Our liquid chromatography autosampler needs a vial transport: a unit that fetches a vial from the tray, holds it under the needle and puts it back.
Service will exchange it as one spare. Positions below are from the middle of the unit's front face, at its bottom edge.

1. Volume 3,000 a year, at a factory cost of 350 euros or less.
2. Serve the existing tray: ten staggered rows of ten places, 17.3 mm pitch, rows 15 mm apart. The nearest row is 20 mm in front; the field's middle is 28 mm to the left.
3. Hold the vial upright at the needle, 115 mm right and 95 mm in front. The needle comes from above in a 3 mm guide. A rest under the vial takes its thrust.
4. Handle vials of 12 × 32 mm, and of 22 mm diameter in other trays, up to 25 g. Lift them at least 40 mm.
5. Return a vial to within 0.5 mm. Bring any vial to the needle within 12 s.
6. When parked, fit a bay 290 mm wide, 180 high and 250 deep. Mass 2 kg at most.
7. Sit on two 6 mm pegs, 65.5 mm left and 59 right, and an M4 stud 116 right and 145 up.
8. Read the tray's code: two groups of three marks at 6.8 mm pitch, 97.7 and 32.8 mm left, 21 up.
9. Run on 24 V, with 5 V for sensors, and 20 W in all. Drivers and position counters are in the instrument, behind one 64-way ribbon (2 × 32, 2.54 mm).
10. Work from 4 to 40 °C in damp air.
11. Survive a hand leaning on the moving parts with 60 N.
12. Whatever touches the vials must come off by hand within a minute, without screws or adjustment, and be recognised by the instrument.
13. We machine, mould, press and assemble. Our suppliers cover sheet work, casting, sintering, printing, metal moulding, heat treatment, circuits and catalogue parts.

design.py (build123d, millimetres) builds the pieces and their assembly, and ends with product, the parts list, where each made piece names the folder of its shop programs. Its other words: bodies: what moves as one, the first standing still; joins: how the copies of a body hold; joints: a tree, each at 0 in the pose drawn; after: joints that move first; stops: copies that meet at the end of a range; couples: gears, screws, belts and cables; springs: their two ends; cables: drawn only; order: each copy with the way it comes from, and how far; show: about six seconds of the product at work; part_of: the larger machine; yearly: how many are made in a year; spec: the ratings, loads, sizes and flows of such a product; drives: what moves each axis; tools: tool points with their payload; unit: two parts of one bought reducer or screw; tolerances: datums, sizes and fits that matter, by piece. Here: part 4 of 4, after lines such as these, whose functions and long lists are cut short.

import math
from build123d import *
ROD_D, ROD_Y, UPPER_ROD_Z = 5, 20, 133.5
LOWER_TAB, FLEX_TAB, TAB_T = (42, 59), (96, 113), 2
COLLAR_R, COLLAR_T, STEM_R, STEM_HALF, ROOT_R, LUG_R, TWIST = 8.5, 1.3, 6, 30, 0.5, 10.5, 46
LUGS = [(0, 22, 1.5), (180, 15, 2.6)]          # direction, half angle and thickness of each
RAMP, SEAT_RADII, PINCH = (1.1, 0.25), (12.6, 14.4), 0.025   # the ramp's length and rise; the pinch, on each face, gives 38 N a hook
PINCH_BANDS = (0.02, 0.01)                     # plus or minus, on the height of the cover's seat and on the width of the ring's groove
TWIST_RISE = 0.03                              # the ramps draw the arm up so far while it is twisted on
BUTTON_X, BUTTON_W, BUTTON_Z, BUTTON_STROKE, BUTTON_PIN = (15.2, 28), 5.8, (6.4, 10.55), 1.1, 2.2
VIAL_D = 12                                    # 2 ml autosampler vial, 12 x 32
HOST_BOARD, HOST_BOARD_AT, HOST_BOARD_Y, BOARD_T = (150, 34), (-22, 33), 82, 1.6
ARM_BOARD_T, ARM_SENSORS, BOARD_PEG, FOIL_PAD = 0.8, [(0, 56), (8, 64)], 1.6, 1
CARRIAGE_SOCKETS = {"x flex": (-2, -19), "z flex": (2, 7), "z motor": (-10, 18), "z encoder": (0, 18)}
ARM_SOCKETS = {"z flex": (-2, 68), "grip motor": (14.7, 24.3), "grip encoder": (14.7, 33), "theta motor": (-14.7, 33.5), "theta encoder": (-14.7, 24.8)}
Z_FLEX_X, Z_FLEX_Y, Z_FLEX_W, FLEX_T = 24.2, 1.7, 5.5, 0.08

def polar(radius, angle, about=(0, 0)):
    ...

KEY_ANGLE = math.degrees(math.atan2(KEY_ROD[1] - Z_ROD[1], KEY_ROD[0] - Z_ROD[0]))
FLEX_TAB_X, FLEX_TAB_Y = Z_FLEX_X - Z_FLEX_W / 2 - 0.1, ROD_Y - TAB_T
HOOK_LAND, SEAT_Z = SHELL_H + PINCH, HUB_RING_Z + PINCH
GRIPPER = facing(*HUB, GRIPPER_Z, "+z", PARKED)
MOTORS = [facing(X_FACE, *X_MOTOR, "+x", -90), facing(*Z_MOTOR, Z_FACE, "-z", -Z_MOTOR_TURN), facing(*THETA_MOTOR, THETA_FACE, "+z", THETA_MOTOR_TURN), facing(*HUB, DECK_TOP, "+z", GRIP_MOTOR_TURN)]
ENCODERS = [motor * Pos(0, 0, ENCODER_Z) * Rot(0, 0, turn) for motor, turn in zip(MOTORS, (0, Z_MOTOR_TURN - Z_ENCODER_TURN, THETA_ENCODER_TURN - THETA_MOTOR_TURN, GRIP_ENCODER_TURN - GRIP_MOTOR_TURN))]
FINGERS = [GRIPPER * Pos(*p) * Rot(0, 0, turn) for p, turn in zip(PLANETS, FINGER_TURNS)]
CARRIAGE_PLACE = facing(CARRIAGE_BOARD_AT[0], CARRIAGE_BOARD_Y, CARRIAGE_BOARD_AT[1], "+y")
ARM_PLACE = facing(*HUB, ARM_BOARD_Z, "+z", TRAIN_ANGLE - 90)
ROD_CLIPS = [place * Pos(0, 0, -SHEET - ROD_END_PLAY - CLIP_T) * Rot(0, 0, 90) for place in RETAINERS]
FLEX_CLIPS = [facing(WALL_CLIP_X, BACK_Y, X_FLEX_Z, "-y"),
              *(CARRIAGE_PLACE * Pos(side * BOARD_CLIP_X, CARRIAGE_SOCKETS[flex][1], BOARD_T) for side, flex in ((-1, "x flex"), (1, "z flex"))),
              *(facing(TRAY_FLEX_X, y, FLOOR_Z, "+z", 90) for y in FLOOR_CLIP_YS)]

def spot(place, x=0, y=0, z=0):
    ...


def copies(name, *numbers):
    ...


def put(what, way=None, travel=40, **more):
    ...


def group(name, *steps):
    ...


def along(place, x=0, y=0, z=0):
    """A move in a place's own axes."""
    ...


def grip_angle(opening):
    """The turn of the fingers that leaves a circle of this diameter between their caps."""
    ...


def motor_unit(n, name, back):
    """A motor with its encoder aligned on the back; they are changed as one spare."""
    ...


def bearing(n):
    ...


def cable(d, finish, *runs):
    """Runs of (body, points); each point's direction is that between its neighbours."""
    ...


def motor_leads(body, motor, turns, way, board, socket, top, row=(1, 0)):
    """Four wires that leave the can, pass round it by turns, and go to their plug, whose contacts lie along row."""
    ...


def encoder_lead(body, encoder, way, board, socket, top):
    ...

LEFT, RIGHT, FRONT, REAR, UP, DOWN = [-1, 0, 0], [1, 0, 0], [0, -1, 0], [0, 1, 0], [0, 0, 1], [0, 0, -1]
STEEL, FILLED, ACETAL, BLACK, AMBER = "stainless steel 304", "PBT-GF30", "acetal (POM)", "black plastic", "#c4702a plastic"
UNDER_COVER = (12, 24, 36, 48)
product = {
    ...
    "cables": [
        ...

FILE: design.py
        *motor_leads("carriage", MOTORS[1], UNDER_COVER, [((91, 68, 107), (0.7, 0, -0.7)), ((92, 70, 94), RIGHT), ((84, 69, 78), (0.7, 0, -0.7)), ((66, 65, 72), (0.3, 0.9, 0))],
                     CARRIAGE_PLACE, CARRIAGE_SOCKETS["z motor"], BOARD_T, (-1, 0)),
        encoder_lead("carriage", ENCODERS[1], [(60, 62, 94), (53, 63, 82), (50, 60.5, 73.5)], CARRIAGE_PLACE, CARRIAGE_SOCKETS["z encoder"], BOARD_T),
        cable(FLEX_T, AMBER, ("carriage", [*(spot(FLEX_CLIPS[2], x, 0, 1) for x in (-8, 0, 4, 7)), (Z_FLEX_X, 42, 64), (Z_FLEX_X, 28, 90),
                                           *((Z_FLEX_X, *polar(TAB_T + 0.15, a, (ROD_Y, FLEX_TAB[1] - TAB_T))) for a in (10, 50, 90, 130, 170)),
                                           *((Z_FLEX_X, FLEX_TAB_Y - FLEX_T / 2, z) for z in (108, 106, 101, 96, 90, 76))]),
              ("lift", [*((Z_FLEX_X, Z_FLEX_Y, z) for z in (98, 104, 109)), (28.5, 2.2, 113), (36, 3, 113), (45, 1.5, 110.5),
                        *[spot(ARM_PLACE, ARM_SOCKETS["z flex"][0], ARM_SOCKETS["z flex"][1] + out, ARM_BOARD_T + 1) for out in (9, 2)]])),
        *motor_leads("lift", MOTORS[2], UNDER_COVER, [((28.4, -22, 131.8), (0, 0, 2)), ((28.6, -38, 130.5), (0, 0, 1.4)), ((30.3, -45.5, 125.5), (0, -0.9, 0.7))],
                     ARM_PLACE, ARM_SOCKETS["theta motor"], ARM_BOARD_T, (0, -1)),
        encoder_lead("lift", ENCODERS[2], [(42, -52, 142), (35, -55, 134), (29.7, -55.6, 125)], ARM_PLACE, ARM_SOCKETS["theta encoder"], ARM_BOARD_T),
        *motor_leads("lift", MOTORS[3], UNDER_COVER, [((57.7, -67, 130), (0, 0.3, 1.8)), ((58.3, -61.5, 125), (0, 0.9, 0.7))], ARM_PLACE, ARM_SOCKETS["grip motor"], ARM_BOARD_T, (0, 1)),
        encoder_lead("lift", ENCODERS[3], [(54, -55.5, 142), (58, -52.5, 133), (59.5, -51.2, 124)], ARM_PLACE, ARM_SOCKETS["grip encoder"], ARM_BOARD_T),
    ],
    "order": [
        *motor_unit(1, "x", RIGHT), *motor_unit(2, "z", DOWN), *motor_unit(3, "theta", UP), *motor_unit(4, "grip", UP),
        group("gripper cover", put("Gripper cover-1"), put(["Drive bearing inner-1", "Drive bearing outer-1"], DOWN), put(copies("Reflector", 3, 4), UP)),
        group("sun", put("Sun gear-1"), put(["Sun bearing inner-1", "Sun bearing outer-1"], UP)),
        group("gripper", put("Gripper shell-1"), put(copies("Finger", 1, 2, 3), DOWN), put(copies("Planet", 1, 2, 3), UP),
              *(put(f"Finger clip-{n}", path=[along(place, 4.5), [0, 0, 20]]) for n, place in enumerate(FINGERS, 1)), put("Needle tube-1", UP), put("@sun", UP),
              put("Tension post-1", UP), put("Tension screw-1", DOWN), put("Tension pulley-1", UP), put("Grip belt-1", UP), put("Grip pulley-1", UP),
              put("Button spring-1", UP), put("Release button-1", UP), put("@gripper cover", UP), put(copies("Gripper screw", 1, 2, 3), DOWN), put(copies("Finger cap", 1, 2, 3), DOWN)),
        group("idler", put("Theta idler-1"), put("Idler bush-1", UP)),
        group("deck", put("Deck-1"), put(["Upper hub bearing inner-1", "Upper hub bearing outer-1"], DOWN), put("@grip motor", UP), put(copies("Motor screw", 7, 8), DOWN)),
        group("theta drive", put("Theta plate-1"), put("@theta motor", UP), put(copies("Motor screw", 5, 6), DOWN)),
        group("arm", put("Lift arm-1"), put("Bush-3", UP), put("Bush-4", DOWN), put("Key plunger-1", LEFT), put("Reflector-2", REAR), put("Arm board-1", UP),
              put(["Lower hub bearing inner-1", "Lower hub bearing outer-1"], UP), put(copies("Gear pin", 1, 2), UP), put(copies("Deck dowel", 1, 2), UP), put("Hub gear-1", UP),
              put("Drag washer-1", DOWN), put("Hub ring-1", DOWN), put(copies("Hub screw", 1, 2, 3, 4), DOWN)),
        # the closed gripper arm goes on and off by this push and twist, with its button held down
        group("lift", put("@gripper"), put("@arm", path=[[0, 0, TWIST_RISE], [0, 0, 40]], lead=TWIST_RISE * 360 / TWIST, at=spot(GRIPPER), aside={"Release button-1": [0, 0, -BUTTON_STROKE]}),
              put("@idler", UP), put("Theta pulley-1", UP), put("Theta belt-1", UP), put("@deck", UP), put(copies("Deck screw", 1, 2), UP),
              put("@theta drive", path=[[0, 0, 12], [0, 10, 0], [0, 0, 50]]), put(copies("Deck screw", 3, 4), UP, 60), put("Key shoe-1", [*polar(1, KEY_ANGLE), 0], 15)),
        # each nut is screwed fast only when its lead screw stands in both bearings
        group("carriage", put("Carriage-1"), put(["Bush-1", "Slot bush-1"], LEFT), put("Bush-2", RIGHT), put("Reflector-1", FRONT), put(bearing(3), path=[[0, 0, 6], [0, -45, 0]]), put("@lift", FRONT, 60),
              put("Z nut-1", path=[[0, 0, -25], [0, -45, 0]]), put(["Z rod-1", "Key rod-1"], UP, 120), put("Z lead screw-1", UP, 120), put(bearing(4), UP), put(copies("Nut screw", 3, 4), DOWN, 70),
              put("Z pulley-1", UP), put("Pulley clip-4", path=[[-5, 0, 0], [0, 0, 40]]),
              put("Z motor bracket-1", REAR, 60), put(copies("Bracket screw", 1, 2), REAR, 60), put("@z motor", DOWN, 110), put(copies("Motor screw", 3, 4), UP),
              put("Z belt-1", in_place="wound"),   # an endless belt, led down through the plate's relief and over both pulleys with the motor slid in
              put("Carriage board-1", REAR), put(copies("Carriage board screw", 1, 2), REAR), put(copies("Flex clip", 2, 3), REAR), put("Flex clamp-1", LEFT, 10)),
        group("x drive housing", put("X drive housing-1"), put(bearing(1), RIGHT)),
        group("end block", put("End block-1"), put(bearing(2), LEFT)),
        # on the bench, the end block goes onto the screw by its bearing's inner ring
        group("x screw", put(["X lead screw-1", "X nut-1"]), put("X pulley-1", LEFT), put("@end block", RIGHT)),
        group("strip", put("Front strip-1"), put("Clinch nut-1", path=[[4, 0, 0], [0, 25, 0]]), put("Clinch nut-2", path=[[-4, 0, 0], [0, 25, 0]])),
        put("Hood-1"), put("Base-1", FRONT, 95), put("X motor bracket-1", REAR), put(copies("Standoff", 1, 2, 3, 4), FRONT, 90),
        put("Grommet-1", FRONT, 90), put("Flex clip-1", FRONT, 90), put(copies("Flex clip", 4, 5), path=[[0, 0, 5], [0, -60, 0]]),
        put("@x drive housing", path=[[3, 0, 0], [0, -90, 0]]), put(copies("Housing screw", 1, 2), LEFT),
        put(copies("Rod retainer", 1, 3), path=[[4, 0, 0], [0, -45, 0]]), put(copies("Rod retainer", 2, 4), path=[[-4, 0, 0], [0, -45, 0]]),
        put(copies("Sensor block", 1, 2), path=[[0, 3, 0], [0, 0, 20], [0, -20, 0]]), put("Tray board-1", path=[[0, 3, 0], [0, 0, 20], [0, -20, 0]]),
        put("@carriage", FRONT, 90), put(copies("X rod", 1, 2), RIGHT, 260),
        *(put(f"Rod clip-{n}", along(place, -1), 6) for n, place in enumerate(ROD_CLIPS, 1)),
        # the endless belt is laid through the back wall first, and the screw and the motor's pulley go through its loop
        put("X belt-1", in_place="threaded"),
        # the screw is pressed by its right end, against an anvil that reaches the left bearing through the side wall
        # its nut is set at the right stop; at the left stop the housing's screws are eased and tightened again, so that the screw follows the upper rod
        put("@x screw", RIGHT, 260), put(copies("Housing screw", 3, 4), UP), put(copies("Nut screw", 1, 2), RIGHT, 100),
        put("@x motor", path=[[14, 0, 0], [0, 45, 0]]), put(copies("Motor screw", 1, 2), LEFT),
        put("Host board-1", REAR), put(copies("Host board screw", 1, 2, 3, 4), REAR),
        put("@strip", FRONT, 180), put("Strip screw-1", LEFT), put("Strip screw-2", RIGHT),
    ],
    "show": [
        {"move": {"x": -90, "theta": -170, "grip": grip_angle(VIAL_D + 1.7)}, "seconds": 2.2}, {"move": {"z": -40}, "seconds": 1},
        {"move": {"grip": grip_angle(VIAL_D)}, "seconds": 0.3}, {"move": {"z": 0}, "seconds": 1},
        {"move": {"x": 0, "theta": -95}, "seconds": 1.2}, {"move": {"z": -18}, "seconds": 0.5},
    ],
    # Any gripper arm goes on any ring: the bayonet's pinch is set by the cover's seat, cut from its ledges, and by the hooks' lands, cut with the ring's face
    "tolerances": {
        "Gripper cover": {"features": [{"at": [-sum(SEAT_RADII) / 2, 0, SEAT_Z], "place": PINCH_BANDS[0]}]},
        "Hub ring": {"features": [{"at": [*polar((COLLAR_R + LUG_R) / 2, a), HOOK_LAND], "place": PINCH_BANDS[1]} for a, _, _ in LUGS]},
    },
    "spec": {"grams": 1720, "volts": 24, "watts": 20},
}
